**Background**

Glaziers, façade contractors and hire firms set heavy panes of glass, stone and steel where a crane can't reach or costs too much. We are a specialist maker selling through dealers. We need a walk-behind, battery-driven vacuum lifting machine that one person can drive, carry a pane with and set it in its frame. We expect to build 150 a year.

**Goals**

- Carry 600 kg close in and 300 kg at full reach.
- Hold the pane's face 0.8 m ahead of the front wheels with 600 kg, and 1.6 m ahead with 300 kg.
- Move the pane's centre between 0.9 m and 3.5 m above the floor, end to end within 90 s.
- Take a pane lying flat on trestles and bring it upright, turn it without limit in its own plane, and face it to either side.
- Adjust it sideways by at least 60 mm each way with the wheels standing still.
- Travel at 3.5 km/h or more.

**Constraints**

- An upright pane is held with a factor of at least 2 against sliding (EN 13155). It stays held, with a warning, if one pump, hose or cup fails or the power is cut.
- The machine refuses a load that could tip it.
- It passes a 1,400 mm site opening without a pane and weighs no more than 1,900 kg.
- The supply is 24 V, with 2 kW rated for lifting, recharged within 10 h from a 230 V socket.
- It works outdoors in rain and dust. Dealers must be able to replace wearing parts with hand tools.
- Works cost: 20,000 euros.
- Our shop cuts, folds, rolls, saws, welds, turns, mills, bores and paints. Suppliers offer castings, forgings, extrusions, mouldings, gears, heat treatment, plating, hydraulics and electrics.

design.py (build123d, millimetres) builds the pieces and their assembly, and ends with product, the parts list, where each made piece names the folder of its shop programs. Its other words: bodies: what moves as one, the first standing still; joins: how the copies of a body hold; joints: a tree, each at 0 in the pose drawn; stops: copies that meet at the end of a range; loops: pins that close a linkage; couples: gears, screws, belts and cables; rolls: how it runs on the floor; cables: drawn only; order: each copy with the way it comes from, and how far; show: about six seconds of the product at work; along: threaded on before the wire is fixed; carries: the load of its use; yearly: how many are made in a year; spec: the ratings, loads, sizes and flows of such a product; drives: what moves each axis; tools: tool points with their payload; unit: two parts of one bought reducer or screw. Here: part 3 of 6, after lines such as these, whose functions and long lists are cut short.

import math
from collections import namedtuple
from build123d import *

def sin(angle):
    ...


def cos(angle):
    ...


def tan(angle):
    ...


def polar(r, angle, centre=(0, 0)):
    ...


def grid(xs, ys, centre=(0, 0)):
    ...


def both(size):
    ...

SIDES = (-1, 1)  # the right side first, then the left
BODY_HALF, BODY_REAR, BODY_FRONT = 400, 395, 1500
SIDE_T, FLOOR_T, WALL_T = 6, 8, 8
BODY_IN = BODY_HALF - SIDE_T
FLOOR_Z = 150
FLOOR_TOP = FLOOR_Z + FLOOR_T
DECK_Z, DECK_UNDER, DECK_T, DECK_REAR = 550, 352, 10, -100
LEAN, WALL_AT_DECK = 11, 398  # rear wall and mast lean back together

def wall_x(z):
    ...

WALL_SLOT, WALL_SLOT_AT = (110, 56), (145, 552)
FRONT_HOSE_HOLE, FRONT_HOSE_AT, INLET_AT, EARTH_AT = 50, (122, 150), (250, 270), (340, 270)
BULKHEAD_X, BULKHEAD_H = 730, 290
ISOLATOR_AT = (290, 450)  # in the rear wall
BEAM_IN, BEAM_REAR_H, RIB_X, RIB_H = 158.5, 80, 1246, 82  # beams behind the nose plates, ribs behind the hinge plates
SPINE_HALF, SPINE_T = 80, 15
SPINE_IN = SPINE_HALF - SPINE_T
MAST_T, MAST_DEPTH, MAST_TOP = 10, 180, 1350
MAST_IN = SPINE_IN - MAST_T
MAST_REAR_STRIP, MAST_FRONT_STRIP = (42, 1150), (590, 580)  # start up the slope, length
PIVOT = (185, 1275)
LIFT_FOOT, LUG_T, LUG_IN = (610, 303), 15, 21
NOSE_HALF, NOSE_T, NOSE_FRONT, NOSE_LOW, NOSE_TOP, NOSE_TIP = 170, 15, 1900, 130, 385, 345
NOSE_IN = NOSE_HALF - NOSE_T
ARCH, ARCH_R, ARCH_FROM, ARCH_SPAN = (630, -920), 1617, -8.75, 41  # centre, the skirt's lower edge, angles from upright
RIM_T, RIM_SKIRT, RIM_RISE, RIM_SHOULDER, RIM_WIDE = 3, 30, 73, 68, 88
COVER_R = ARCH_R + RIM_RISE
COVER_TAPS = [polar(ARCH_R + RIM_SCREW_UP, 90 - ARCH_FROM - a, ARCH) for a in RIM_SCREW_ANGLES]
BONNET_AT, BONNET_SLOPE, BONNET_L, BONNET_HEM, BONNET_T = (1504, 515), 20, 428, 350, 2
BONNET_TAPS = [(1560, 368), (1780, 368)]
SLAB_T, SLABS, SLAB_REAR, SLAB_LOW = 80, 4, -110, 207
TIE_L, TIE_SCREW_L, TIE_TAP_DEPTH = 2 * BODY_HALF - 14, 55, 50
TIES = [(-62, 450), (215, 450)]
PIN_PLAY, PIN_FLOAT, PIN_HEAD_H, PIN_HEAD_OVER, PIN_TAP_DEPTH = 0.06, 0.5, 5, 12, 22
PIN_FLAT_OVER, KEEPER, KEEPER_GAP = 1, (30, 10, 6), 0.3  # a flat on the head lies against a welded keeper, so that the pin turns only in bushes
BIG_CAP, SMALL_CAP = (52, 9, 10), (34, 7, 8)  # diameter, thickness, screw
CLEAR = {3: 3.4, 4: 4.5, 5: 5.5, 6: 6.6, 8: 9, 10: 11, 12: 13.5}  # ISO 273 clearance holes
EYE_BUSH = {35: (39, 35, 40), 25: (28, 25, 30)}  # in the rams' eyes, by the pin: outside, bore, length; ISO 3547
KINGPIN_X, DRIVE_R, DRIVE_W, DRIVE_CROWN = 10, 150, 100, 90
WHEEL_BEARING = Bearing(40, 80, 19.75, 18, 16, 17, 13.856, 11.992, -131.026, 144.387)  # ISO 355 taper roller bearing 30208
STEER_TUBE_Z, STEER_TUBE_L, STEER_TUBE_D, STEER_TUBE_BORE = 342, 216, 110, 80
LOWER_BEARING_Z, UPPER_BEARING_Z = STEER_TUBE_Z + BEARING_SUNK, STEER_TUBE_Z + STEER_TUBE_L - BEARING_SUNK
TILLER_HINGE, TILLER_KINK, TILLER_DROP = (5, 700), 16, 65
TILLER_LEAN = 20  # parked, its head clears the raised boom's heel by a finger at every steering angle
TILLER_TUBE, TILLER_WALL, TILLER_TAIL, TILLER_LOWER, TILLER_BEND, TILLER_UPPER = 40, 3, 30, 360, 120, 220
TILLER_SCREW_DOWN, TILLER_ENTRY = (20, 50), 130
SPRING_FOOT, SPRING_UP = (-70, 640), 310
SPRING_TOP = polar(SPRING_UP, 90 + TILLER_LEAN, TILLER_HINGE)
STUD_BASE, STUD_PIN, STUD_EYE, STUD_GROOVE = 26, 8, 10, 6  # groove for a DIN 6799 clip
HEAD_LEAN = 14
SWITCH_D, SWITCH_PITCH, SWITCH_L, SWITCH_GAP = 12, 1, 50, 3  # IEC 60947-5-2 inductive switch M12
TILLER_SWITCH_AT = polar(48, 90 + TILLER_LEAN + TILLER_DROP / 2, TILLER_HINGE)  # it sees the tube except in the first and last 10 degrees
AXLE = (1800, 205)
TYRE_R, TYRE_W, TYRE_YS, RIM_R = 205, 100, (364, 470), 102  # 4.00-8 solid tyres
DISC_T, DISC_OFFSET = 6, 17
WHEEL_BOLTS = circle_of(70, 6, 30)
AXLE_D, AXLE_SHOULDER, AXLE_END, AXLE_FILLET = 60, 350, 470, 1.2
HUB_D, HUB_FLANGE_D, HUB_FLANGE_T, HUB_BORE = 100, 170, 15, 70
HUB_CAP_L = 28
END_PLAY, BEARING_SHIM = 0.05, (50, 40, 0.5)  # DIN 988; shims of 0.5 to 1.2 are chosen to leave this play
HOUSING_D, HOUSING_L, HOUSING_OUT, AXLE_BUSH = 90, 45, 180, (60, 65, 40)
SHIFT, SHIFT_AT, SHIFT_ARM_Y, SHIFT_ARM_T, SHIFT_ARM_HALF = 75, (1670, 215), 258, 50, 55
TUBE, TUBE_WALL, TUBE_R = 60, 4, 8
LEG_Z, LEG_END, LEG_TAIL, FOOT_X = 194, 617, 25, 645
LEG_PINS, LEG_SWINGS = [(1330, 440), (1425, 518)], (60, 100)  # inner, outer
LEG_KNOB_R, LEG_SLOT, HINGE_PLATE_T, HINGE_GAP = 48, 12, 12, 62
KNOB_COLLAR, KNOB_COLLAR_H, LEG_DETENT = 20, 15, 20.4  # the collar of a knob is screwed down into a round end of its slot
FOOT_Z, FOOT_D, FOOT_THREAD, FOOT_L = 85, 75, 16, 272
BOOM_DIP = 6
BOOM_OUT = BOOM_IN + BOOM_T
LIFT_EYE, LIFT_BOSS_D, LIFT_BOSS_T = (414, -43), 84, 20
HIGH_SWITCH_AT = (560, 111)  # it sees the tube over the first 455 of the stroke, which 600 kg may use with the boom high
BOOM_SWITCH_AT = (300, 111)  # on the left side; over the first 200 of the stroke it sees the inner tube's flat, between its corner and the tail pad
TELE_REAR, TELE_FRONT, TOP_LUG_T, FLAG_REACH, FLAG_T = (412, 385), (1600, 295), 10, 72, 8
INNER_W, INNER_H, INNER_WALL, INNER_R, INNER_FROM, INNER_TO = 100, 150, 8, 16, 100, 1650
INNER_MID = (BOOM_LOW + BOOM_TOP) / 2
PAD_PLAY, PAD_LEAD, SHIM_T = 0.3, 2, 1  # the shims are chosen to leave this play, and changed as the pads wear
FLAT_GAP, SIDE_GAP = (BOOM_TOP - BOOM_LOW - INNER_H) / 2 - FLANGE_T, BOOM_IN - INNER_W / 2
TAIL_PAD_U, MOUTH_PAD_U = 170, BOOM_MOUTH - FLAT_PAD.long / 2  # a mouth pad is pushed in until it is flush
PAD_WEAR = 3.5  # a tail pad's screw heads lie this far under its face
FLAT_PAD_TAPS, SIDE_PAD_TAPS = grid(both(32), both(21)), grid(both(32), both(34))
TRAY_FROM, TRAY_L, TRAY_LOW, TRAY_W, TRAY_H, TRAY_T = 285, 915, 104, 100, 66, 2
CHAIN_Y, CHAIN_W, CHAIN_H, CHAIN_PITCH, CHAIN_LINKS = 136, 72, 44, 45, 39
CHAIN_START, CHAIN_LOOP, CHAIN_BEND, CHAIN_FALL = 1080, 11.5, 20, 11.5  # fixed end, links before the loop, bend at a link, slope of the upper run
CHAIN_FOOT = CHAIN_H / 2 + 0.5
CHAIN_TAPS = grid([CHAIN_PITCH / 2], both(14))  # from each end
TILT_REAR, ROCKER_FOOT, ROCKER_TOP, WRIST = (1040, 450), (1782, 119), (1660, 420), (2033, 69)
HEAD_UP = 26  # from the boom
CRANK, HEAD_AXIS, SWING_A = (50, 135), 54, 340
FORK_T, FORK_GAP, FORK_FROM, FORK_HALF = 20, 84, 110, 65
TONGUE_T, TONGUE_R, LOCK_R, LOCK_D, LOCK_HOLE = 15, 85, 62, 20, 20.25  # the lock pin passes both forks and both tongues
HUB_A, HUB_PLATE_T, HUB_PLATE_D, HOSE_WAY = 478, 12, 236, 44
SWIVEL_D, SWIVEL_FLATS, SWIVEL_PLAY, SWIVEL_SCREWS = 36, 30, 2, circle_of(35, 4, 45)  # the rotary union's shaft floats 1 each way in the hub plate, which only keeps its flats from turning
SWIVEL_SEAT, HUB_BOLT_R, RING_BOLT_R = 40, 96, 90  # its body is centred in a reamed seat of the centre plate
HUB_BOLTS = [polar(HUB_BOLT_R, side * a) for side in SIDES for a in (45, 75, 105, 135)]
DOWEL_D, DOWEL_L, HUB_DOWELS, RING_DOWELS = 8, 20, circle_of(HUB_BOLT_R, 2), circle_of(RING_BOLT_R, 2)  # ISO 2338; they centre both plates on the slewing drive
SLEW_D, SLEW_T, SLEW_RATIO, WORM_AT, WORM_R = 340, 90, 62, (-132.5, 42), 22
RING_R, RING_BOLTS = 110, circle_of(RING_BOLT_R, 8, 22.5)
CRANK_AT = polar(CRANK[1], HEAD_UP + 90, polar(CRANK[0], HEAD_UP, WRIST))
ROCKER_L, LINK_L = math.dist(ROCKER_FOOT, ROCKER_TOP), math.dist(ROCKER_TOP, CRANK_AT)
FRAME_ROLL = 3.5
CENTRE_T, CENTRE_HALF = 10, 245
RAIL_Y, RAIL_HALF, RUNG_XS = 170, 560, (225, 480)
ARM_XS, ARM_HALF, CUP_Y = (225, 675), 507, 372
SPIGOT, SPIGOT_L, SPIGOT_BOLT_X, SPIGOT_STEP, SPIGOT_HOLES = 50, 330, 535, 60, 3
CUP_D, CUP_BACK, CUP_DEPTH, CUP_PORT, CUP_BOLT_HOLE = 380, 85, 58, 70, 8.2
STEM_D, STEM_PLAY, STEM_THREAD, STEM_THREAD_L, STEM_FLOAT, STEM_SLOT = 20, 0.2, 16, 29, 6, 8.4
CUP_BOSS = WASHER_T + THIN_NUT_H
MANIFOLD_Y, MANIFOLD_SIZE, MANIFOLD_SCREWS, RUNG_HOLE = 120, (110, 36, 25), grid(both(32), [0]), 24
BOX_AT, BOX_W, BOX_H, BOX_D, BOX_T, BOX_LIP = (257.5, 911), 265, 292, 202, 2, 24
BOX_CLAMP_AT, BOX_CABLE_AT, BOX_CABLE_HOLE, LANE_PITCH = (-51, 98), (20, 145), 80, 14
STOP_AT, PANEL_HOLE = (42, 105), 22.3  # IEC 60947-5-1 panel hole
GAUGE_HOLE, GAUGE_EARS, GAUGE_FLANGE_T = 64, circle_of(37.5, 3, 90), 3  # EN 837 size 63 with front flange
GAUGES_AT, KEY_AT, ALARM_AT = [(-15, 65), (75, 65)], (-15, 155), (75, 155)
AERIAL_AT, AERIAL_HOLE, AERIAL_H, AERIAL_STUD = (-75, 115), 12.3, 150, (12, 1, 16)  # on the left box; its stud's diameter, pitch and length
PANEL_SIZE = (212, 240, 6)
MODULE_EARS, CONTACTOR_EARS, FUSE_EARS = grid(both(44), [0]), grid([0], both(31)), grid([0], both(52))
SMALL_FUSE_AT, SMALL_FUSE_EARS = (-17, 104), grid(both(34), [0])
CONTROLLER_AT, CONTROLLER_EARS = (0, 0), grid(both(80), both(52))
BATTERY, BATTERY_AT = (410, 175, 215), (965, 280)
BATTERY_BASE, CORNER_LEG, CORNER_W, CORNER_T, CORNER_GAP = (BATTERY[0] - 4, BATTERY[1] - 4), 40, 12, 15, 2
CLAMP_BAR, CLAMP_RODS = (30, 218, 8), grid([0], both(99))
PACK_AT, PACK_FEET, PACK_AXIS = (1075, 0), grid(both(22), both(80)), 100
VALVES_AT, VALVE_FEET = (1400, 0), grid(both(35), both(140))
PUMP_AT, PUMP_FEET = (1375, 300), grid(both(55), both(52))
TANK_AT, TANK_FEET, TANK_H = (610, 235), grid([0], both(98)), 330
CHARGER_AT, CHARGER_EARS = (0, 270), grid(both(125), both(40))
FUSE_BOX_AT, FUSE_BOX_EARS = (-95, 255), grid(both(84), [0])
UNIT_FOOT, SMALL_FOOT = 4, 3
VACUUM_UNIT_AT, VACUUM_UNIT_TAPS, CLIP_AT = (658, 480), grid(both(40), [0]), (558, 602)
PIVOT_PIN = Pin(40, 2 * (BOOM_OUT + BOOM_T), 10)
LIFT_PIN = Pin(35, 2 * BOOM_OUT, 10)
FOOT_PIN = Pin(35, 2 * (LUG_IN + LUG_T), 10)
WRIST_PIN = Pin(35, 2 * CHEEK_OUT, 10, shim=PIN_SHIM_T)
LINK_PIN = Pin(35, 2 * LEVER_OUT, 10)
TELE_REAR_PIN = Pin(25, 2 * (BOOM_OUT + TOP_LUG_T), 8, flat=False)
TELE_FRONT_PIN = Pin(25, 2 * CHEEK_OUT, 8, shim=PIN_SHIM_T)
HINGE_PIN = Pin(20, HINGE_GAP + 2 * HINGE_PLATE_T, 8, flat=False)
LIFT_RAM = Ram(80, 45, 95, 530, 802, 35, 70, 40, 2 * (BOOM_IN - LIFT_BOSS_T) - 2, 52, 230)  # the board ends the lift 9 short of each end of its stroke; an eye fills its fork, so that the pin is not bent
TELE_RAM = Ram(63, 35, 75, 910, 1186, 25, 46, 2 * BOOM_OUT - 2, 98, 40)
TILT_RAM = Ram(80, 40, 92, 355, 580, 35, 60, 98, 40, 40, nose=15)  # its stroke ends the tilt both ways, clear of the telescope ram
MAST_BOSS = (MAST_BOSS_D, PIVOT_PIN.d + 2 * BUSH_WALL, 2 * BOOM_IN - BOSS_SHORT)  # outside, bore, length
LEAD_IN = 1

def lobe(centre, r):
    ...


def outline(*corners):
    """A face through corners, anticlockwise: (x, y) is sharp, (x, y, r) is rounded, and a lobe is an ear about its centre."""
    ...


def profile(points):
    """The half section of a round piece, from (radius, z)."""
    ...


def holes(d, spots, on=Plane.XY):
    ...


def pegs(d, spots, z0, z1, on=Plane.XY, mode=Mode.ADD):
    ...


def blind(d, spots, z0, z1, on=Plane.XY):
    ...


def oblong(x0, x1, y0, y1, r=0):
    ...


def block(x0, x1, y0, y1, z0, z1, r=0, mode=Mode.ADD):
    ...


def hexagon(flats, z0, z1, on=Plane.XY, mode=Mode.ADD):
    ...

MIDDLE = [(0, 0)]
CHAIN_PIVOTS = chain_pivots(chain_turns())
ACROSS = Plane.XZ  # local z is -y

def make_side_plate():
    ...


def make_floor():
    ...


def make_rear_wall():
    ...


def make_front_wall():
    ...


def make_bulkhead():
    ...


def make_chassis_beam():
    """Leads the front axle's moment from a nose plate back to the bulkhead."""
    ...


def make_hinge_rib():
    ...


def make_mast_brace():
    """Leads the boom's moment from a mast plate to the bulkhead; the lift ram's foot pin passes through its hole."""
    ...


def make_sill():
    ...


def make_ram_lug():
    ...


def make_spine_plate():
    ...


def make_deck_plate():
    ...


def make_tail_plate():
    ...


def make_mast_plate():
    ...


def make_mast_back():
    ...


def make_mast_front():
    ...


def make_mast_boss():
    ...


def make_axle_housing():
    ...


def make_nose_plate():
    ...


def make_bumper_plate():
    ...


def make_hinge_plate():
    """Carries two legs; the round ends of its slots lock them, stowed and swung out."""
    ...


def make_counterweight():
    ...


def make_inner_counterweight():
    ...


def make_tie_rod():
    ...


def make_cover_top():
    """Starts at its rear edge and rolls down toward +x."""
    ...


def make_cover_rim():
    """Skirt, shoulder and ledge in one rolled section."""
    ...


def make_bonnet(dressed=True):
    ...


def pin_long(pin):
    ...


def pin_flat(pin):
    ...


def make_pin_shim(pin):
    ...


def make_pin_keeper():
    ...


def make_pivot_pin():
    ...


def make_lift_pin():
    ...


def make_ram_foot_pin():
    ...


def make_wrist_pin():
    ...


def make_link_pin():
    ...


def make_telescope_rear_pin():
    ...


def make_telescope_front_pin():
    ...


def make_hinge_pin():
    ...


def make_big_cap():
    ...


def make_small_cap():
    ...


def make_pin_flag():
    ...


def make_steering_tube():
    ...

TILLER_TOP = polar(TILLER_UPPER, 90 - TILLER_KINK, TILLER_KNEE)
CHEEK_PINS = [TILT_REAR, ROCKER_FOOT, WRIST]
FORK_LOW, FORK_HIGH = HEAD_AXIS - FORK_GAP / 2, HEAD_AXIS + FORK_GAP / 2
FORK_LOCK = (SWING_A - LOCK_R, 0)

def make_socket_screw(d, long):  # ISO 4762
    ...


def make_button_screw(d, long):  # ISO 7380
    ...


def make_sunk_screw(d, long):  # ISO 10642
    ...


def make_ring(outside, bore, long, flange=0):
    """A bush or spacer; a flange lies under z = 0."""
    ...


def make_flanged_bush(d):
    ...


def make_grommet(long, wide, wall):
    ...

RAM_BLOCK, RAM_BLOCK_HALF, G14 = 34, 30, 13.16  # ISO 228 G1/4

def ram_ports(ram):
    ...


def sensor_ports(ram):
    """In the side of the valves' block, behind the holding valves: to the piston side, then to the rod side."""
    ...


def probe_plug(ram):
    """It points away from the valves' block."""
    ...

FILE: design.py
def make_front_rim():
    half, face = TYRE_W / 2 - 4, DISC_OFFSET + DISC_T
    with BuildPart() as rim:
        revolve(profile([(HUB_D / 2 + 0.1, DISC_OFFSET), (RIM_R - 5, DISC_OFFSET), (RIM_R - 5, -half), (RIM_R + 13, -half), (RIM_R + 13, 5 - half), (RIM_R, 5 - half), (RIM_R, half - 5), (RIM_R + 13, half - 5),
                         (RIM_R + 13, half, 2), (RIM_R - 5, half, 6), (RIM_R - 5, face, 6), (HUB_D / 2 + 0.1, face)]), Axis.Z)
        holes(CLEAR[12], WHEEL_BOLTS)
    return rim.part


def make_front_tyre():
    half, bead, lugs = TYRE_W / 2, TYRE_W / 2 - 9, 26
    with BuildPart() as tyre:
        revolve(profile([(RIM_R, -bead), (RIM_R + 14, -bead), (RIM_R + 24, -half), (TYRE_R - 32, -half), (TYRE_R - 5, 10 - half), (TYRE_R, 26 - half), (TYRE_R, half - 26), (TYRE_R - 5, half - 10),
                         (TYRE_R - 32, half), (RIM_R + 24, half), (RIM_R + 14, bead), (RIM_R, bead)]), Axis.Z)
        for side in SIDES:
            with PolarLocations(TYRE_R, lugs, (side + 1) * 90 / lugs), Locations((0, 0, side * (half / 2 + 4))):
                Box(26, 15, half - 2, mode=Mode.SUBTRACT)
        revolve(profile([(TYRE_R - 8, -3), (TYRE_R + 1, -4), (TYRE_R + 1, 4), (TYRE_R - 8, 3)]), Axis.Z, mode=Mode.SUBTRACT)
    return tyre.part


def make_hub_cap():
    r = WHEEL_BEARING.outside / 2
    with BuildPart() as cap:
        revolve(profile([(r - 1.5, -10), (r, -10), (r, 0), (r + 4, 0), (r + 4, 2), (r - 2, 2), (r - 5, HUB_CAP_L, 10), (0, HUB_CAP_L), (0, HUB_CAP_L - 1.5), (r - 6.5, HUB_CAP_L - 1.5, 8.5), (r - 3.5, 0), (r - 1.5, 0)]), Axis.Z)
    return cap.part


def make_levelling_foot():
    with BuildPart() as foot:
        revolve(profile([(0, 0), (FOOT_D / 2, 0, 3), (FOOT_D / 2, 12, 4), (15, 24), (12, 34), (FOOT_THREAD / 2, 34), (FOOT_THREAD / 2, FOOT_L), (0, FOOT_L)]), Axis.Z)
    return foot.part


def make_knurled_screw():  # DIN 464 M10x30
    with BuildPart() as screw:
        pegs(36, MIDDLE, KNOB_COLLAR_H, KNOB_COLLAR_H + 8)
        pegs(KNOB_COLLAR, MIDDLE, 0, KNOB_COLLAR_H)
        chamfer(screw.edges().group_by(Axis.Z)[-1] + screw.edges().group_by(Axis.Z)[0], LEAD_IN)
        pegs(10, MIDDLE, -30, 0)
    return screw.part


# ================================================================ Tiller head; the tube's top is the origin
def leaning(z):
    return -z * tan(HEAD_LEAN)


def make_head_shell():
    with BuildPart() as shell:
        for z, deep, wide in ((0, 50, 54), (50, 62, 90), (110, 78, 140), (165, 88, 156), (215, 70, 136)):
            with BuildSketch(Plane.XY.offset(z)), Locations((leaning(z), 0)):
                RectangleRounded(deep, wide, deep / 4)
        loft()
        block(*both(TILLER_TUBE / 2 - TILLER_WALL - 0.1), *both(TILLER_TUBE / 2 - TILLER_WALL - 0.1), -65, 0, 4)
        blind(6, [(0, -down) for down in TILLER_SCREW_DOWN], -TILLER_TUBE, -6, ACROSS)
        blind(11, MIDDLE, -65, 40)
        for side in SIDES:  # seats of the grips and the throttle
            blind(GRIP_D, [GRIP_LOW[::2]], -side * 20, -side * 100, ACROSS)
            blind(GRIP_D + 12, [GRIP_HIGH[::2]], -side * 66, -side * 100, ACROSS)
    return shell.part


GRIP_D, GRIP_OUT = 30, 198
GRIP_LOW, GRIP_HIGH = (leaning(52), 20, 52), (leaning(182), 104, 182)


def make_head_grip():
    """Flat, with x outward and y up the head."""
    low, high = GRIP_LOW[2] / cos(HEAD_LEAN), GRIP_HIGH[2] / cos(HEAD_LEAN)
    with BuildPart() as grip:
        with BuildLine():
            FilletPolyline((GRIP_LOW[1], low), (105, low), (GRIP_OUT, low + 42), (GRIP_OUT, high), (GRIP_HIGH[1], high), radius=38)
        with BuildSketch(Plane.YZ.offset(GRIP_LOW[1])), Locations((low, 0)):
            Circle(GRIP_D / 2)
        sweep()
    return grip.part


def make_throttle():
    with BuildPart() as wing:
        pegs(GRIP_D + 11.8, MIDDLE, 0, GRIP_HIGH[1] - 66)
        extrude(Pos(0, 0, 14) * outline(lobe((-42, 8), 11), (0, -20), lobe((42, 8), 11), (0, 16)), GRIP_HIGH[1] - 80)
    return wing.part


def make_belly_button():
    with BuildPart() as button:
        extrude(ACROSS * outline((-42, 0), (32, 0), (30, 56, 26), (-38, 40, 22)), 56, both=True)
        fillet([edge for face in button.faces().filter_by(Axis.Y) for edge in face.edges() if edge.center().Z > 1], 12)
    return button.part


def make_remote():
    with BuildPart() as remote:
        block(-36, 36, -26, 26, 0, 70, 14)
        block(-26, 26, -20, 20, 70, 98, 12)
        pegs(26, MIDDLE, 98, 112)
        pegs(13, grid(both(13), (16, 36, 56)), 25, 29, ACROSS)
    return remote.part


# ================================================================ Cable chain: a link's pins are on the origin, its eyes one pitch along x
CHAIN_CHEEK, CHAIN_PIN, CHAIN_PLAY = 3, 11, 0.2


def make_chain_link(separator=False, foot=0):
    r, out, middle = CHAIN_H / 2, CHAIN_W / 2, CHAIN_PITCH / 2
    inner = out - CHAIN_CHEEK - CHAIN_PLAY
    with BuildPart() as link:
        for side in SIDES:
            pegs(CHAIN_H, [(CHAIN_PITCH, 0)], side * (out - CHAIN_CHEEK), side * out)
            pegs(CHAIN_H, MIDDLE, side * (inner - CHAIN_CHEEK), side * inner)
            pegs(CHAIN_PIN, MIDDLE, side * inner, side * out)
            block(middle - 0.3, CHAIN_PITCH, *both(r - 4), *sorted((side * (out - CHAIN_CHEEK), side * out)))
            block(0, middle + 0.3, *both(r - 4), *sorted((side * (inner - CHAIN_CHEEK), side * inner)))
            block(middle - 0.3, middle + 0.3, *both(r - 4), *sorted((side * (inner - CHAIN_CHEEK), side * out)))
            block(middle - 7, middle + 5, *sorted((side * (r - 5), side * r)), *both(inner))
        holes(CHAIN_PIN + CHAIN_PLAY, [(CHAIN_PITCH, 0)])
        if separator:
            block(middle - 4, middle + 4, *both(r - 4), -0.7, 0.7)
        if foot:
            block(middle - 10, middle + 10, *sorted((foot * CHAIN_FOOT, foot * (CHAIN_FOOT - 10))), *both(inner - CHAIN_CHEEK))
            blind(6, CHAIN_TAPS, -foot * CHAIN_FOOT, foot * (10 - CHAIN_FOOT), ACROSS)
    return link.part


# ================================================================ Head units
LOCK_GRIP, LOCK_TIP = 130, 18  # the balls come out under the thickest fork
LOCK_TRAVEL = LOCK_GRIP - FORK_T + LOCK_TIP + 2  # out of both tongues


def make_lock_pin():
    """Its head bears on z = 0. The two balls that keep it under the lower fork are undrawn"""
    r, tip = LOCK_D / 2 - 0.03, -LOCK_GRIP - LOCK_TIP
    with BuildPart() as pin:
        revolve(profile([(0, tip), (r - 2, tip), (r, tip + 4), (r, 0), (16, 0), (16, 5), (11, 9), (11, 24), (20, 30), (20, 38, 3), (7, 38), (7, 44), (0, 44)]), Axis.Z)
    return pin.part


SWIVEL_H, SWIVEL_FLANGE_T, SWIVEL_OUTLET, SWIVEL_RACE = 64, 8, (40, 52), (10, 24)  # the outlets' reach and height; the race's ends
SWIVEL_TAIL, SWIVEL_INLETS = -HUB_PLATE_T - 12, grid([0], both(9))


def make_swivel_body():
    """Its flange lies on z = 0, and one outlet points to each manifold."""
    reach, up = SWIVEL_OUTLET
    with BuildPart() as body:
        pegs(SWIVEL_SEAT - PIN_PLAY, MIDDLE, -5, 0)
        chamfer(body.edges().group_by(Axis.Z)[0], LEAD_IN)
        pegs(84, MIDDLE, 0, SWIVEL_FLANGE_T)
        pegs(54, MIDDLE, 0, SWIVEL_H)
        pegs(14, [(0, up)], *both(reach), ACROSS)
        blind(SWIVEL_D + 0.1, MIDDLE, -5, SWIVEL_H - 5)
        blind(SWIVEL_D + 8.1, MIDDLE, SWIVEL_RACE[0] - 0.05, SWIVEL_RACE[1] + 0.05)
        holes(CLEAR[5], SWIVEL_SCREWS)
    return body.part


def make_swivel_shaft():
    """The slewing housing's rear face is z = 0. Its two passages, seals and balls are undrawn"""
    frame = SLEW_T + CENTRE_T
    with BuildPart() as shaft:
        pegs(SWIVEL_D, MIDDLE, SWIVEL_TAIL, frame + SWIVEL_H - 6)
        pegs(SWIVEL_D + 8, MIDDLE, frame + SWIVEL_RACE[0], frame + SWIVEL_RACE[1])
        for side in SIDES:
            block(*sorted((side * SWIVEL_FLATS / 2, side * SWIVEL_D)), *both(SWIVEL_D), SWIVEL_TAIL, 2, mode=Mode.SUBTRACT)
        blind(8, SWIVEL_INLETS, SWIVEL_TAIL, SWIVEL_TAIL + 15)
    return shaft.part


WORM_LINE, WORM_HALF, SLEW_MOTOR_FACE, SLEW_MOTOR_END = [WORM_AT], 112, 142, 262
SLEW_SOCKET = (WORM_AT[0], 22 - SLEW_MOTOR_END, WORM_AT[1] - 40)


def make_slew_housing():
    """Its rear face is z = 0; the ring runs on its spigot. Housing and ring come with two reamed dowel holes each."""
    r = SLEW_D / 2
    with BuildPart() as housing:
        revolve(profile([(HOSE_WAY / 2, 0), (r - 26, 0, 8), (r - 26, 22), (r, 22, 12), (r, SLEW_T - 12, 4), (r - 8, SLEW_T - 12), (r - 8, 30), (r - 40, 30), (r - 40, 70), (HOSE_WAY / 2, 70)]), Axis.Z)
        pegs(70, WORM_LINE, -WORM_HALF, SLEW_MOTOR_FACE, ACROSS)
        blind(2 * RING_R + 0.6, MIDDLE, 20, SLEW_T)
        revolve(profile([(HOSE_WAY / 2, 19), (60, 19), (60, 40), (66, 46), (60, 52), (60, 70), (HOSE_WAY / 2, 70)]), Axis.Z)  # raceway, its balls undrawn
        blind(2 * WORM_R + 1, WORM_LINE, -60, 60, ACROSS)
        blind(25.1, WORM_LINE, 10 - WORM_HALF, SLEW_MOTOR_FACE, ACROSS)
        blind(12, HUB_BOLTS, 0, 17)
        blind(DOWEL_D, HUB_DOWELS, 0, DOWEL_L / 2)
    return housing.part


def make_slew_ring():
    with BuildPart() as ring:
        revolve(profile([(60.1, 21), (RING_R, 21), (RING_R, SLEW_T), (60.1, SLEW_T), (60.1, 52.05), (66.15, 46), (60.1, 39.95)]), Axis.Z)
        blind(12, RING_BOLTS, SLEW_T - 24, SLEW_T)
        blind(DOWEL_D, RING_DOWELS, SLEW_T - DOWEL_L / 2, SLEW_T)
    return ring.part


def make_slew_worm():
    with BuildPart() as worm:
        pegs(2 * WORM_R, WORM_LINE, -59.9, 59.9, ACROSS)
        pegs(25, WORM_LINE, 11 - WORM_HALF, SLEW_MOTOR_FACE - 0.5, ACROSS)
    return worm.part


def make_slew_motor():
    with BuildPart() as motor:
        pegs(70, WORM_LINE, SLEW_MOTOR_FACE, SLEW_MOTOR_FACE + 10, ACROSS)
        pegs(60, WORM_LINE, SLEW_MOTOR_FACE, SLEW_MOTOR_END, ACROSS)
        block(SLEW_SOCKET[0] - 10, SLEW_SOCKET[0] + 10, SLEW_SOCKET[1] - 12, SLEW_SOCKET[1] + 12, SLEW_SOCKET[2], WORM_AT[1], 3)  # keyed socket
    return motor.part


CUP_PLATE_Z, CUP_PLATE_T, CUP_PLATE_R, CUP_TAP_END = 22, 10, 150, 29


def make_cup_plate():
    """The spring's seat is z = 0, the pane lies toward +z."""
    top = CUP_PLATE_Z + CUP_PLATE_T
    with BuildPart() as plate:
        revolve(profile([(0, CUP_BOSS), (22, CUP_BOSS), (25, CUP_PLATE_Z), (CUP_PLATE_R - 8, CUP_PLATE_Z), (CUP_PLATE_R - 6, CUP_PLATE_Z - 8), (CUP_PLATE_R, CUP_PLATE_Z - 8), (CUP_PLATE_R, top), (0, top)]), Axis.Z)
        for k in range(6):
            extrude(Rot(0, 0, 30 + 60 * k) * (ACROSS * outline((20, CUP_BOSS + 1), (CUP_PLATE_R - 5, CUP_PLATE_Z - 5), (CUP_PLATE_R - 5, top - 1), (20, top - 1))), 3, both=True)
        blind(STEM_THREAD, MIDDLE, 0, CUP_TAP_END)
        holes(G14, [(CUP_PORT, 0)])
    return plate.part

def make_cup_seal():
    """Its bead hooks round the plate's rim."""
    r, top, rim = CUP_D / 2, CUP_PLATE_Z + CUP_PLATE_T, CUP_PLATE_Z - 8
    with BuildPart() as seal:
        revolve(profile([(CUP_PLATE_R - 5, rim - 5), (r, rim, 28), (r, CUP_DEPTH, 3), (r - 8, CUP_DEPTH), (r - 22, top + 12), (CUP_PLATE_R - 12, top + 12), (CUP_PLATE_R - 12, top), (CUP_PLATE_R, top),
                         (CUP_PLATE_R, rim), (CUP_PLATE_R - 5, rim)]), Axis.Z)
    return seal.part


CUP_VALVE_L, SPINDLE_AT, SPINDLE = 52, [(0, 16)], [(9, 5, 7.5), (6, 7.5, 10)]  # collar and neck of the spindle


def make_cup_valve():
    """It seats on z = 0 and takes the tube at its top."""
    with BuildPart() as valve:
        pegs(G14, MIDDLE, -9, 0)
        hexagon(20, 0, 33)
        pegs(15, MIDDLE, 33, CUP_VALVE_L)
        holes(8, MIDDLE)
        for d, z0, z1 in SPINDLE:
            blind(d, SPINDLE_AT, z0, z1, ACROSS)
    return valve.part


def make_cup_valve_handle():
    with BuildPart() as handle:
        for d, z0, z1 in SPINDLE + [(10, 10, 20)]:
            pegs(d, SPINDLE_AT, z0, z1, ACROSS)
        extrude(ACROSS.offset(18) * oblong(-5, 5, 3, 29, 4), 9)
    return handle.part


MANIFOLD_PORTS = grid(both(9), [13])  # across and up, at each end


def make_manifold():
    long, wide, high = MANIFOLD_SIZE
    with BuildPart() as bar:
        block(*both(long / 2), *both(wide / 2), 0, high, 3)
        holes(CLEAR[5], MANIFOLD_SCREWS)
        blind(8, MANIFOLD_PORTS, *both(long), Plane.YZ)
        blind(6, [(0, MANIFOLD_PORTS[0][1])], *both(MANIFOLD_PORTS[0][0]), ACROSS)
        blind(8, MIDDLE, MANIFOLD_PORTS[0][1] + 1, high)
    return bar.part


# ================================================================ Units in the body and the boxes, each on z = 0
def foot_plate(ears, thread, margin=12):
    xs, ys = [x for x, _ in ears], [y for _, y in ears]
    block(min(xs) - margin, max(xs) + margin, min(ys) - margin, max(ys) + margin, 0, UNIT_FOOT if thread > 5 else SMALL_FOOT, 4)
    holes(CLEAR[thread], ears)


SOCKET_H, SOCKET_FLOOR = 12, 4


def socket(x, y, z):
    """A keyed socket that stands on z."""
    block(x - 11, x + 11, y - 8, y + 8, z - 2, z + SOCKET_H, 2)
    extrude(Pos(x, y, z + SOCKET_FLOOR) * outline((-9, -6), (9, -6), (9, 2), (5, 6), (-9, 6)), SOCKET_H, mode=Mode.SUBTRACT)


BATTERY_POLES = [(-170, 0), (170, 0)]


def make_battery():
    long, wide, high = BATTERY
    with BuildPart() as battery:
        block(*both(BATTERY_BASE[0] / 2), *both(BATTERY_BASE[1] / 2), 0, high - 25, 6)
        block(*both(long / 2), *both(wide / 2), high - 25, high, 8)
        pegs(22, BATTERY_POLES, high, high + 10)  # M8 terminals
    return battery.part


PACK_LINE, PACK_TOP = [(0, PACK_AXIS)], PACK_AXIS + 65
PACK_PORTS, PACK_POLES, PACK_SOCKET = grid([0], both(25)), grid([170], both(22)), 135


def make_power_pack():
    with BuildPart() as pack:
        pegs(176, PACK_LINE, -315, -35, Plane.YZ)  # tank
        fillet(pack.edges().group_by(Axis.X)[0], 20)
        pegs(116, PACK_LINE, 35, 235, Plane.YZ)  # motor
        chamfer(pack.edges().group_by(Axis.X)[-1], 8)
        block(-35, 35, -62, 62, UNIT_FOOT, PACK_TOP, 4)  # pump and relief valve
        foot_plate(PACK_FEET, 8)
        pegs(44, [(-250, 0)], PACK_AXIS + 80, PACK_AXIS + 115)  # filler
        blind(170, PACK_LINE, -295, -38, Plane.YZ)
        block(PACK_SOCKET - 20, PACK_POLES[0][0] + 15, -34, 34, PACK_AXIS + 40, PACK_TOP, 4)  # start relay
        pegs(14, PACK_POLES, PACK_TOP, PACK_TOP + 12)
        socket(PACK_SOCKET, 0, PACK_TOP)
        blind(16.7, PACK_PORTS, PACK_TOP - 14, PACK_TOP)  # G3/8
    return pack.part


VALVE_YS, VALVE_TOP, VALVE_REAR, VALVE_PORT_X, VALVE_PORT_Y = (-90, -30, 30, 90), 75, -60, -40, 13
VALVE_FEEDS, VALVE_SOCKET = grid(both(100), [42]), (12, -60, VALVE_TOP + 122)


def make_valve_block():
    with BuildPart() as valves:
        foot_plate(VALVE_FEET, 8)
        block(VALVE_REAR, 45, -125, 125, UNIT_FOOT, VALVE_TOP, 3)
        for y in VALVE_YS:
            block(-12, 36, y - 22, y + 22, VALVE_TOP, VALVE_TOP + 30, 3)
            pegs(38, [(VALVE_SOCKET[0], y)], VALVE_TOP + 30, VALVE_TOP + 112)  # two coils
            blind(13, grid([VALVE_PORT_X], both(VALVE_PORT_Y), (0, y)), VALVE_TOP - 12, VALVE_TOP)  # G1/4
        block(-2, 26, *both(VALVE_YS[-1] + 10), VALVE_TOP + 112, VALVE_SOCKET[2], 3)  # wiring rail
        socket(*VALVE_SOCKET)
        pegs(38, [(0, VALVE_FEEDS[0][1])], 45, 88, Plane.YZ)  # the flow valve's coil
        blind(16.7, VALVE_FEEDS, VALVE_REAR, VALVE_REAR + 14, Plane.YZ)  # G3/8
    return valves.part


PUMP_PORT, PUMP_SOCKET = (55, 0, 134), (-50, 0, 78)


def make_vacuum_pump():
    with BuildPart() as pump:
        foot_plate(PUMP_FEET, 6)
        pegs(76, [(0, 40)], -85, 30, Plane.YZ)
        block(25, 85, -40, 40, UNIT_FOOT, 118, 8)
        pegs(14, [PUMP_PORT[:2]], 118, PUMP_PORT[2])
        socket(*PUMP_SOCKET)
    return pump.part


def make_vacuum_tank():
    r = 80
    with BuildPart() as tank:
        foot_plate(TANK_FEET, 8, 25)
        revolve(profile([(0, UNIT_FOOT - 1), (r, UNIT_FOOT - 1, 40), (r, TANK_H - 15, 40), (10, TANK_H - 15), (10, TANK_H), (4, TANK_H), (4, TANK_H - 17), (r - 2, TANK_H - 17, 38), (r - 2, UNIT_FOOT + 1, 38), (0, UNIT_FOOT + 1)]), Axis.Z)
    return tank.part


VACUUM_PORTS, VACUUM_SOCKETS, VACUUM_UNIT_H = [(x, 30, 22) for x in (-45, -15, 15, 45)], (-30, 30, 0), 44


def make_vacuum_unit():
    """Water trap, filter, check valve, grip valve and the switches for pump and alarm on one block."""
    with BuildPart() as unit:
        block(-60, 60, -30, 30, 0, VACUUM_UNIT_H, 3)
        pegs(36, [(-32, 22)], 30, 90, ACROSS)
        pegs(28, [(32, 22)], 30, 70, ACROSS)
        for x in VACUUM_SOCKETS:
            socket(x, 0, VACUUM_UNIT_H)
        blind(6, VACUUM_UNIT_TAPS, 0, 14)
        blind(8, [(x, z) for x, _, z in VACUUM_PORTS], -30, -18, ACROSS)
    return unit.part


def make_hose_clip():
    with BuildPart() as clip:
        block(-8, 8, -8, 22, 0, UNIT_FOOT)
        pegs(22, [(22, 11)], -8, 8, Plane.YZ)
        blind(17, [(22, 11)], -8, 8, Plane.YZ)
        holes(CLEAR[6], MIDDLE)
    return clip.part


CHARGER_SOCKETS = [(x, 0, 62) for x in both(92)]


def make_charger():
    with BuildPart() as charger:
        foot_plate(CHARGER_EARS, 6)
        block(-112, 112, -52, 52, UNIT_FOOT, 62, 4)
        for y in range(-40, 41, 16):
            block(-70, 70, y - 4, y + 4, 50, 62, mode=Mode.SUBTRACT)
        for spot in CHARGER_SOCKETS:
            socket(*spot)
    return charger.part


CONTROLLER_POLES, CONTROLLER_SOCKETS, CONTROLLER_H = grid((-50, -25, 0, 25, 50), [28]), grid((-45, 15, 45, -15), [-30]), 58


def make_traction_controller():
    with BuildPart() as controller:
        foot_plate(CONTROLLER_EARS, 5, 9)
        block(-70, 70, -60, 60, SMALL_FOOT, CONTROLLER_H, 8)
        pegs(14, CONTROLLER_POLES, CONTROLLER_H, CONTROLLER_H + 10)
        for x, y in CONTROLLER_SOCKETS:
            socket(x, y, CONTROLLER_H)
    return controller.part


MODULE_H = 36


def make_module(*sockets):
    with BuildPart() as module:
        foot_plate(MODULE_EARS, 5, 8)
        block(-37, 37, -20, 20, SMALL_FOOT, MODULE_H, 5)
        for x in sockets:
            socket(x, 0, MODULE_H)
    return module.part


RECEIVER_SOCKET, DRIVER_SOCKETS = 0, (-24, 0, 24)
COAX_AT, COAX_JACK = (-25, 0), (6.35, 11)  # SMA
CONTACTOR_POLES, CONTACTOR_H, FUSE_POLES, FUSE_H = [(-12, 0), (12, 0)], 92, [(0, -28), (0, 28)], 36
SMALL_FUSE_POLES, SMALL_FUSE_H = grid(both(15), [0]), 26
FUSE_BOX_POLES, FUSE_BOX_WAYS, FUSE_BOX_H = grid(both(62), [-12]), grid((-36, -12, 12, 36), [-12]), 24
ISOLATOR_POLES, ISOLATOR_H = grid(both(17), [0]), 60


def make_receiver():
    with BuildPart() as receiver:
        add(make_module(RECEIVER_SOCKET))
        hexagon(8, MODULE_H, MODULE_H + 2, Plane((*COAX_AT, 0)))
        pegs(COAX_JACK[0], [COAX_AT], MODULE_H, MODULE_H + COAX_JACK[1])
    return receiver.part


def make_contactor():
    with BuildPart() as contactor:
        foot_plate(CONTACTOR_EARS, 5, 8)
        pegs(44, MIDDLE, SMALL_FOOT, 55)
        block(-23, 23, -24, 24, 50, CONTACTOR_H - 14, 4)
        pegs(12, CONTACTOR_POLES, CONTACTOR_H - 14, CONTACTOR_H)
    return contactor.part


def make_fuse_holder():
    with BuildPart() as holder:
        foot_plate(FUSE_EARS, 5, 8)
        block(-15, 15, -42, 42, SMALL_FOOT, 22, 3)
        block(-10, 10, -16, 16, 22, 30, 2)
        pegs(12, FUSE_POLES, 22, FUSE_H)
    return holder.part


def make_small_fuse():
    with BuildPart() as holder:
        foot_plate(SMALL_FUSE_EARS, 5, 8)
        block(-25, 25, -10, 10, SMALL_FOOT, 16, 3)
        block(-7, 7, -6, 6, 16, 22, 1)
        pegs(9, SMALL_FUSE_POLES, 16, SMALL_FUSE_H)
    return holder.part


def make_fuse_box():
    """A plus and a minus stud, and for each way a blade fuse over its two-pole socket."""
    with BuildPart() as box:
        foot_plate(FUSE_BOX_EARS, 5, 8)
        block(-74, 74, -26, 26, 0, FUSE_BOX_H, 4)
        pegs(12, FUSE_BOX_POLES, FUSE_BOX_H, FUSE_BOX_H + SOCKET_H)
        for x, y in FUSE_BOX_WAYS:
            socket(x, y, FUSE_BOX_H)
            block(x - 9.5, x + 9.5, 11, 16, FUSE_BOX_H, FUSE_BOX_H + 10, 1)
    return box.part


def make_isolator():
    """Its shoulder lies on z = 0, and its key points to -z."""
    with BuildPart() as switch:
        pegs(66, MIDDLE, 0, ISOLATOR_H - 15)
        pegs(14, ISOLATOR_POLES, ISOLATOR_H - 15, ISOLATOR_H)
        pegs(22, MIDDLE, -18, 0)
        block(-10, 10, -3, 3, -50, -18, 2)
    return switch.part


# ================================================================ Panel parts, seated on z = 0
PANEL_BACK = 47


def panel_body(collar):
    pegs(29.5, MIDDLE, 0, collar)
    pegs(22, MIDDLE, -PANEL_BACK, 0)


def make_stop_button():
    with BuildPart() as button:
        panel_body(14)
        revolve(profile([(0, 14), (14, 14), (14, 26), (25, 32), (25, 56, 14), (0, 58)]), Axis.Z)
    return button.part


def make_key_switch():
    with BuildPart() as switch:
        panel_body(9)
        block(-11, 11, -1.2, 1.2, 9, 36)
    return switch.part


def make_inlet():
    with BuildPart() as inlet:
        panel_body(12)
        blind(17, MIDDLE, -6, 12)
    return inlet.part


def make_alarm():
    with BuildPart() as alarm:
        panel_body(16)
        fillet(alarm.edges().group_by(Axis.Z)[-1], 6)
    return alarm.part


def make_aerial():
    """Its foot seals on the box, and its lead leaves through the stud."""
    stud, _, long = AERIAL_STUD
    with BuildPart() as aerial:
        revolve(profile([(0, -long), (stud / 2, -long), (stud / 2, 0), (15, 0), (15, 12, 4), (7, 24), (5, AERIAL_H, 4), (0, AERIAL_H)]), Axis.Z)
    return aerial.part


def make_panel_nut():
    with BuildPart() as nut:
        hexagon(27, 0, 5)
        holes(22, MIDDLE)
    return nut.part


def make_gauge():
    with BuildPart() as gauge:
        revolve(profile([(0, -44), (7, -44), (7, -28), (31.5, -28), (31.5, 0), (42.5, 0), (42.5, GAUGE_FLANGE_T), (33, GAUGE_FLANGE_T), (32, 6), (30, 6), (30, 3), (0, 3)]), Axis.Z)
        holes(CLEAR[3], GAUGE_EARS)
    return gauge.part


UNION_XS, UNION_UP, UNION_HALF, CLAMP_T = both(26), 17, 88, 34


def make_hose_clamp():
    with BuildPart() as clamp:
        block(-46, 46, -20, 20, 0, CLAMP_T, 4)
        holes(16, [(x, UNION_UP) for x in UNION_XS], ACROSS)
        blind(6, MIDDLE, 0, 16)
    return clamp.part


def make_hose_union():
    """A bulkhead union between the crimped ends of two hoses."""
    with BuildPart() as union:
        pegs(16, MIDDLE, -UNION_HALF + 10, UNION_HALF - 10)
        for side in SIDES:
            hexagon(19, *sorted((side * 20, side * 46)))
            pegs(21, MIDDLE, side * 54, side * UNION_HALF)
        holes(6, MIDDLE)
    return union.part


# ================================================================ Places
def side_on(y, spot=(0, 0)):
    """For a piece drawn in side view: it starts at y and grows toward the right side of the machine."""
    return Pos(spot[0], y, spot[1]) * Rot(90, 0, 0)


def outward(side, y, spot=(0, 0)):
    return Pos(spot[0], side * y, spot[1]) * Rot(-90 * side, 0, 0)


def pair(inner, thick, spot=(0, 0)):
    return [side_on(-inner, spot), side_on(inner + thick, spot)]


def lying(side, x, y, z, thick):
    """For a flat piece drawn for the left side: on the right it is turned over."""
    return Pos(x, side * y, z + thick * (side < 0)) * Rot(90 - 90 * side, 0, 0)


def toward(start, end):
    return Pos(start[0], 0, start[1]) * Rot(0, -math.degrees(math.atan2(end[1] - start[1], end[0] - start[0])), 0)


def crosswise(x, z=0, lean=0):
    """x runs to the left, y up and z forward."""
    return Plane((x, 0, z), (0, 1, 0), (cos(lean), 0, sin(lean))).location


def at(place, spots, z=0):
    return [place * Pos(x, y, z) for x, y in spots]


def point(place, x=0, y=0, z=0):
    return [round(v, 3) for v in (place * Pos(x, y, z)).position]


def along(place, x=0, y=0, z=0):
    return [round(v, 6) for v in (place * Pos(x, y, z)).position - place.position]


def ends(place, long, start=0):
    """Two flanged bushes, one in each end of a boss."""
    return [place * Pos(0, 0, start), place * Pos(0, 0, start + long) * OVER]


OVER = Rot(180, 0, 0)
WORLD = Location()
WALL, FRONT = crosswise(wall_x(FLOOR_TOP), FLOOR_TOP, LEAN), crosswise(BODY_FRONT - WALL_T, FLOOR_TOP)
FLOOR = Pos(0, 0, FLOOR_TOP)
COVER = Pos(ARCH[0], 0, ARCH[1]) * Rot(0, ARCH_FROM, 0)
RIMS = [COVER * Pos(0, -BODY_HALF - RIM_T, ARCH_R) * Rot(-90, 0, 0), COVER * Rot(0, ARCH_SPAN, 0) * Pos(0, BODY_HALF + RIM_T, ARCH_R) * Rot(0, 0, 180) * Rot(-90, 0, 0)]
KINGPIN = Pos(KINGPIN_X, 0, 0)
TILLER = Pos(TILLER_HINGE[0], 0, TILLER_HINGE[1]) * Rot(0, -TILLER_LEAN, 0)
TILLER_HEAD = TILLER * Pos(TILLER_TOP[0], 0, TILLER_TOP[1]) * Rot(0, TILLER_KINK, 0)
STUD_Y = TILLER_TUBE / 2
GAS_SPRING = Pos(0, STUD_Y + STUD_BASE + STUD_EYE / 2 + 0.25, 0) * toward(SPRING_TOP, SPRING_FOOT) * Rot(90, 0, 0)
WHEELS = [outward(side, 0, AXLE) for side in SIDES]
STEER_BEARINGS = ends(KINGPIN, UPPER_BEARING_Z - LOWER_BEARING_Z, LOWER_BEARING_Z)
WHEEL_CUPS, WHEEL_CONES = ([place for wheel in WHEELS for place in ends(wheel, AXLE_END + play - AXLE_SHOULDER, AXLE_SHOULDER)] for play in (0, END_PLAY))
TILLER_SWITCH = outward(1, TILLER_TUBE / 2 + SWITCH_GAP, TILLER_SWITCH_AT)
SHIFTER = outward(1, -NOSE_IN, SHIFT_AT) * Rot(0, 0, 180)
LEGS = [Pos(x, side * y, LEG_Z) for side in SIDES for x, y in LEG_PINS]
FEET = [Pos(FOOT_X, side * y, 0) for side in SIDES for _, y in LEG_PINS]
KNOBS = [leg * Pos(-LEG_KNOB_R, 0, TUBE / 2) for leg in LEGS]
HINGE_LOW = FLOOR_Z + HINGE_PLATE_T
BOOM = Pos(PIVOT[0], 0, PIVOT[1]) * Rot(0, BOOM_DIP, 0)
LIFT_TOP = polar(LIFT_EYE[1], 90 - BOOM_DIP, polar(LIFT_EYE[0], -BOOM_DIP, PIVOT))
LIFTER, TELESCOPER, TILTER = toward(LIFT_FOOT, LIFT_TOP) * OVER, BOOM * toward(TELE_REAR, TELE_FRONT), BOOM * toward(TILT_REAR, ROCKER_TOP)
LIFT_OUT, TELE_OUT, TILT_OUT = math.dist(LIFT_FOOT, LIFT_TOP) - LIFT_RAM.closed, math.dist(TELE_REAR, TELE_FRONT) - TELE_RAM.closed, math.dist(TILT_REAR, ROCKER_TOP) - TILT_RAM.closed
INNER = BOOM * Pos(0, 0, INNER_MID)
BOOM_SWITCH, HIGH_SWITCH = [BOOM * outward(1, INNER_W / 2 + SWITCH_GAP, spot) for spot in (BOOM_SWITCH_AT, HIGH_SWITCH_AT)]
LOAD_SENSORS, STROKE_PLUG = [LIFTER * port for port in sensor_ports(LIFT_RAM)], LIFTER * probe_plug(LIFT_RAM)
FLAT_FACES = [INNER * turn * Pos(0, 0, INNER_H / 2) for turn in (WORLD, OVER)]
SIDE_FACES = [INNER * outward(side, INNER_W / 2) for side in SIDES]
FLAT_PAD_BACKS, SIDE_PAD_BACKS = ([face * Pos(MOUTH_PAD_U, 0, gap - SHIM_T) for face in faces] for faces, gap in ((FLAT_FACES, FLAT_GAP), (SIDE_FACES, SIDE_GAP)))
PAD_INSERTS = [place for backs, taps in ((FLAT_PAD_BACKS, FLAT_PAD_TAPS), (SIDE_PAD_BACKS, SIDE_PAD_TAPS)) for back in backs for place in at(back, taps)]
TAIL_HEAD_UP = SHIM_T - PAD_WEAR
TRAY = BOOM * Pos(TRAY_FROM, -BOOM_OUT, TRAY_LOW)
CHAIN = [BOOM * side_on(-CHAIN_Y, (u, w)) * Rot(0, 0, heading) for u, w, heading in CHAIN_PIVOTS]
SHELF = BOOM * Pos(CHAIN_PIVOTS[-1][0], 0, CHAIN_PIVOTS[-1][1]) * Rot(0, CHAIN_FALL, 0) * Pos(0, 0, -CHAIN_FOOT)
ELBOWS = [place * Pos(*port) * Rot(0, 0, turn) for place, ram, turn in ((LIFTER, LIFT_RAM, 0), (TELESCOPER, TELE_RAM, 135), (TILTER, TILT_RAM, 0)) for port in ram_ports(ram)]
ROCKER, LINK = BOOM * toward(ROCKER_FOOT, ROCKER_TOP), BOOM * toward(ROCKER_TOP, CRANK_AT)
HEAD = BOOM * Pos(WRIST[0], 0, WRIST[1]) * Rot(0, -HEAD_UP, 0)
SWING = HEAD * Pos(SWING_A, 0, HEAD_AXIS)
LOCK = HEAD * Pos(*FORK_LOCK, FORK_HIGH + FORK_T)
HUB = HEAD * crosswise(HUB_A, HEAD_AXIS)
RING = HUB * Rot(0, 0, FRAME_ROLL)
FRAME = RING * Pos(0, 0, SLEW_T + CENTRE_T)
TUBES = FRAME * Pos(0, 0, TUBE / 2)
RUNGS = [TUBES * Pos(side * x, 0, 0) * Rot(0, 0, 90) for x in RUNG_XS for side in SIDES]
CUP_SPOTS = [(x, y) for y in both(CUP_Y) for x in (-ARM_XS[1], -ARM_XS[0], *ARM_XS)]
CUPS = [FRAME * Pos(x, y, CUP_BACK) * Rot(0, 0, 180 * (x > 0)) for x, y in CUP_SPOTS]
CUP_VALVES = [cup * Pos(CUP_PORT, 0, CUP_PLATE_Z) * OVER for cup in CUPS]
CUP_BOLTS = [TUBES * Pos(x - TUBE / 2, y, 0) * Rot(0, -90, 0) for x, y in CUP_SPOTS]
RAIL_BOLTS = [TUBES * Pos(x, y + TUBE / 2, 0) * Rot(-90, 0, 0) for x in both(SPIGOT_BOLT_X) for y in both(RAIL_Y)]
MANIFOLDS = at(FRAME, grid([0], both(MANIFOLD_Y)))
BOXES = [outward(side, SPINE_IN, BOX_AT) for side in SIDES]
PANELS = [box * Pos(0, 0, BOX_T + PANEL_SIZE[2]) for box in BOXES]
BOX_TOP = BOX_AT[1] + BOX_H / 2
BOX_BOTTOMS = [lying(side, BOX_AT[0], SPINE_IN, BOX_TOP - BOX_H - BOX_T, BOX_T) for side in SIDES]
PANEL_PARTS = [Pos(BOX_AT[0] + x, side * (SPINE_IN + y), BOX_TOP + BOX_T) for side, (x, y) in ((-1, STOP_AT), (1, KEY_AT), (1, ALARM_AT))]
*GAUGES, AERIAL = at(Pos(BOX_AT[0], SPINE_IN, BOX_TOP + BOX_T), [*GAUGES_AT, AERIAL_AT])
CLAMPS = [box * Pos(-BOX_W / 2, *BOX_CLAMP_AT) * Rot(0, -90, 0) for box in BOXES]
BATTERIES, PUMPS, TANKS = ([FLOOR * Pos(x, side * y, 0) for side in SIDES] for x, y in (BATTERY_AT, PUMP_AT, TANK_AT))
BATTERY_CORNERS = [battery * Rot(0, 0, 90 * k) * Pos(*[size / 2 + CORNER_GAP for size in BATTERY_BASE[::(-1) ** k]], 0) for battery in BATTERIES for k in range(4)]
PACK, VALVES = FLOOR * Pos(*PACK_AT, 0), FLOOR * Pos(*VALVES_AT, 0)
FUSE_BOX, ISOLATOR = crosswise(BULKHEAD_X + WALL_T, FLOOR_TOP) * Pos(*FUSE_BOX_AT, 0), WALL * Pos(*ISOLATOR_AT, WALL_T)
FUSE = BATTERIES[0] * Pos(0, 0, BATTERY[2] + CLAMP_BAR[2])
INLET, EARTH = FRONT * Pos(*INLET_AT, WALL_T), FRONT * Pos(*EARTH_AT, 0) * Rot(0, 180, 0)
CHARGER = FRONT * Pos(*CHARGER_AT, 0) * Rot(0, 180, 0)
VACUUM_UNITS = [Plane((VACUUM_UNIT_AT[0], side * BODY_IN, VACUUM_UNIT_AT[1]), (side, 0, 0), (0, -side, 0)).location for side in SIDES]
CLIPS = [Plane((CLIP_AT[0], side * BODY_IN, CLIP_AT[1]), (side, 0, 0), (0, -side, 0)).location for side in SIDES]
REMOTE = Pos(0, 205, DECK_Z)  # outside the sweep of the yoke and the gas spring


def eye_bushes(place, ram, out):
    """For the barrel's eye and then the rod's: one bush in a narrow eye, one in each end of a wide one."""
    long = EYE_BUSH[ram.pin][2]
    return [bush for x, wide in ((0, ram.base_wide), (ram.closed + out, ram.rod_wide)) for bush in ends(place * side_on(wide / 2, (x, 0)), wide)[:1 + (wide > long)]]


def pinned(frame, spot, pin, flat=0):
    """A pin's head lies on the left; its flat is turned from straight up."""
    return frame * side_on(pin.span / 2, spot) * Rot(0, 0, flat), pin


BIG_PINS = [pinned(BOOM, (0, 0), PIVOT_PIN), pinned(BOOM, LIFT_EYE, LIFT_PIN), pinned(WORLD, LIFT_FOOT, FOOT_PIN, 180), *[pinned(BOOM, spot, WRIST_PIN) for spot in CHEEK_PINS],
            (SWING * Pos(0, 0, WRIST_PIN.span / 2) * OVER * Rot(0, 0, -90), WRIST_PIN), pinned(ROCKER, (ROCKER_L, 0), LINK_PIN, -90), pinned(HEAD, CRANK, LINK_PIN, -45)]
SMALL_PINS = [*[(leg * Pos(0, 0, FLOOR_Z - LEG_Z), HINGE_PIN) for leg in LEGS], pinned(WORLD, TILLER_HINGE, HINGE_PIN), pinned(BOOM, TELE_FRONT, TELE_FRONT_PIN)]
TELE_PIN = pinned(BOOM, TELE_REAR, TELE_REAR_PIN)[0] * Pos(0, 0, -PIN_FLOAT)  # the flag holds its end flush
FLAG = TELE_PIN * Pos(0, 0, TELE_REAR_PIN.span + PIN_FLOAT)
BIG_CAPS = [place * Pos(0, 0, pin_long(pin)) for place, pin in BIG_PINS] + [wheel * Pos(0, 0, AXLE_END + END_PLAY) for wheel in WHEELS]
TIE_CAPS = [outward(side, BODY_HALF, tie) for side in SIDES for tie in TIES]
SMALL_CAPS = [place * Pos(0, 0, pin_long(pin)) for place, pin in SMALL_PINS]
BIG_SHIMS, SMALL_SHIMS = ([place * Pos(0, 0, pin.span) for place, pin in pins if pin.shim] for pins in (BIG_PINS, SMALL_PINS))
KEEPERS = [place * Pos(0, pin_flat(pin) + KEEPER_GAP, -KEEPER[2]) for place, pin in BIG_PINS + SMALL_PINS if pin.flat]


def set_at(piece, *places):
    return [place * piece for place in places]


if __name__ == "__main__":
    assembly = Compound(children=[
        # chassis
        Pos(0, 0, FLOOR_Z) * make_floor(),  # Floor-1
        *set_at(make_side_plate(), *pair(BODY_IN, SIDE_T)),  # Side plate
        WALL * make_rear_wall(),  # Rear wall-1
        FRONT * make_front_wall(),  # Front wall-1
        crosswise(BULKHEAD_X, FLOOR_TOP) * make_bulkhead(),  # Bulkhead-1
        *set_at(make_chassis_beam(), *pair(BEAM_IN, WALL_T)),  # Chassis beam
        *set_at(make_hinge_rib(), *at(crosswise(RIB_X, FLOOR_TOP), [(-BODY_IN, 0), (BEAM_IN + WALL_T, 0)])),  # Hinge rib
        *set_at(make_mast_brace(), *pair(MAST_IN + 1, WALL_T)),  # Mast brace
        *set_at(make_sill(), *at(crosswise(BODY_REAR, FLOOR_TOP), [(-BODY_IN, 0), (SPINE_HALF, 0)])),  # Sill
        *set_at(make_ram_lug(), *pair(LUG_IN, LUG_T)),  # Ram lug
        *set_at(make_spine_plate(), *pair(SPINE_IN, SPINE_T)),  # Spine plate
        *set_at(make_deck_plate(), Pos(0, 0, DECK_UNDER), Pos(0, 0, DECK_Z - DECK_T)),  # Deck plate
        crosswise(DECK_REAR) * make_tail_plate(),  # Tail plate-1
        KINGPIN * Pos(0, 0, STEER_TUBE_Z) * make_steering_tube(),  # Steering tube-1
        *set_at(make_mast_plate(), *pair(MAST_IN, MAST_T)),  # Mast plate
        WALL * Pos(0, MAST_REAR_STRIP[0], -MAST_DEPTH) * make_mast_back(),  # Mast back-1
        WALL * Pos(0, MAST_FRONT_STRIP[0], -WALL_T) * make_mast_front(),  # Mast front-1
        side_on(MAST_BOSS[2] / 2, PIVOT) * make_mast_boss(),  # Mast boss-1
        *set_at(make_flanged_bush(PIVOT_PIN.d), *ends(side_on(MAST_BOSS[2] / 2, PIVOT), MAST_BOSS[2])),  # Pivot bush
        *set_at(make_nose_plate(), *pair(NOSE_IN, NOSE_T)),  # Nose plate
        crosswise(NOSE_FRONT - WALL_T) * make_bumper_plate(),  # Bumper plate-1
        *set_at(make_axle_housing(), *[wheel * Pos(0, 0, HOUSING_OUT - HOUSING_L) for wheel in WHEELS]),  # Axle housing
        *set_at(make_ring(AXLE_BUSH[1], AXLE_BUSH[0], AXLE_BUSH[2]), *[wheel * Pos(0, 0, HOUSING_OUT - (HOUSING_L + AXLE_BUSH[2]) / 2) for wheel in WHEELS]),  # Axle bush
        *set_at(make_hinge_plate(), *[lying(side, 0, 0, z, HINGE_PLATE_T) for z in (FLOOR_Z, HINGE_LOW + HINGE_GAP) for side in SIDES]),  # Hinge plate
        *set_at(make_tie_rod(), *[side_on(TIE_L / 2, tie) for tie in TIES]),  # Tie rod
        *set_at(make_inner_counterweight(), *[place for k in range(SLABS - 1) for place in pair(SPINE_HALF + k * SLAB_T, SLAB_T)]),  # Inner counterweight
        *set_at(make_counterweight(), *pair(BODY_HALF - SLAB_T, SLAB_T)),  # Counterweight
        *set_at(make_grommet(*WALL_SLOT, WALL_T), *at(WALL, grid(both(WALL_SLOT_AT[0]), [WALL_SLOT_AT[1]]))),  # Wall grommet
        FRONT * Pos(*FRONT_HOSE_AT, 0) * make_grommet(FRONT_HOSE_HOLE, FRONT_HOSE_HOLE, WALL_T),  # Front grommet-1
        # covers
        COVER * Pos(0, 0, COVER_R) * make_cover_top(),  # Cover top-1
        *set_at(make_cover_rim(), *RIMS),  # Cover rim
        *set_at(make_button_screw(6, 10), *[outward(side, BODY_HALF + RIM_T, spot) for side in SIDES for spot in COVER_TAPS]),  # Cover screw
        Pos(BONNET_AT[0], 0, BONNET_AT[1]) * Rot(0, BONNET_SLOPE, 0) * make_bonnet(),  # Bonnet-1
        *set_at(make_button_screw(6, 12), *[outward(side, NOSE_HALF + BONNET_T, spot) for side in SIDES for spot in BONNET_TAPS]),  # Bonnet screw
        # pins
        BIG_PINS[0][0] * make_pivot_pin(),  # Pivot pin-1
        BIG_PINS[1][0] * make_lift_pin(),  # Lift pin-1
        BIG_PINS[2][0] * make_ram_foot_pin(),  # Ram foot pin-1
        *set_at(make_wrist_pin(), *[place for place, _ in BIG_PINS[3:7]]),  # Wrist pin
        *set_at(make_link_pin(), *[place for place, _ in BIG_PINS[7:]]),  # Link pin
        *set_at(make_hinge_pin(), *[place for place, _ in SMALL_PINS[:5]]),  # Hinge pin

        SMALL_PINS[5][0] * make_telescope_front_pin(),  # Telescope front pin-1
        TELE_PIN * make_telescope_rear_pin(),  # Telescope rear pin-1
        *set_at(make_pin_keeper(), *KEEPERS),  # Pin keeper
        FLAG * make_pin_flag(),  # Pin flag-1
        FLAG * Pos(0, -FLAG_REACH, FLAG_T) * make_socket_screw(8, 16),  # Flag screw-1
        *set_at(make_pin_shim(WRIST_PIN), *BIG_SHIMS),  # Big pin shim
        *set_at(make_pin_shim(TELE_FRONT_PIN), *SMALL_SHIMS),  # Small pin shim
        *set_at(make_big_cap(), *BIG_CAPS, *TIE_CAPS),  # Big cap
        *set_at(make_sunk_screw(10, 25), *[cap * Pos(0, 0, BIG_CAP[1]) for cap in BIG_CAPS]),  # Big cap screw
        *set_at(make_sunk_screw(10, TIE_SCREW_L), *[cap * Pos(0, 0, BIG_CAP[1]) for cap in TIE_CAPS]),  # Tie rod screw
        *set_at(make_small_cap(), *SMALL_CAPS),  # Small cap
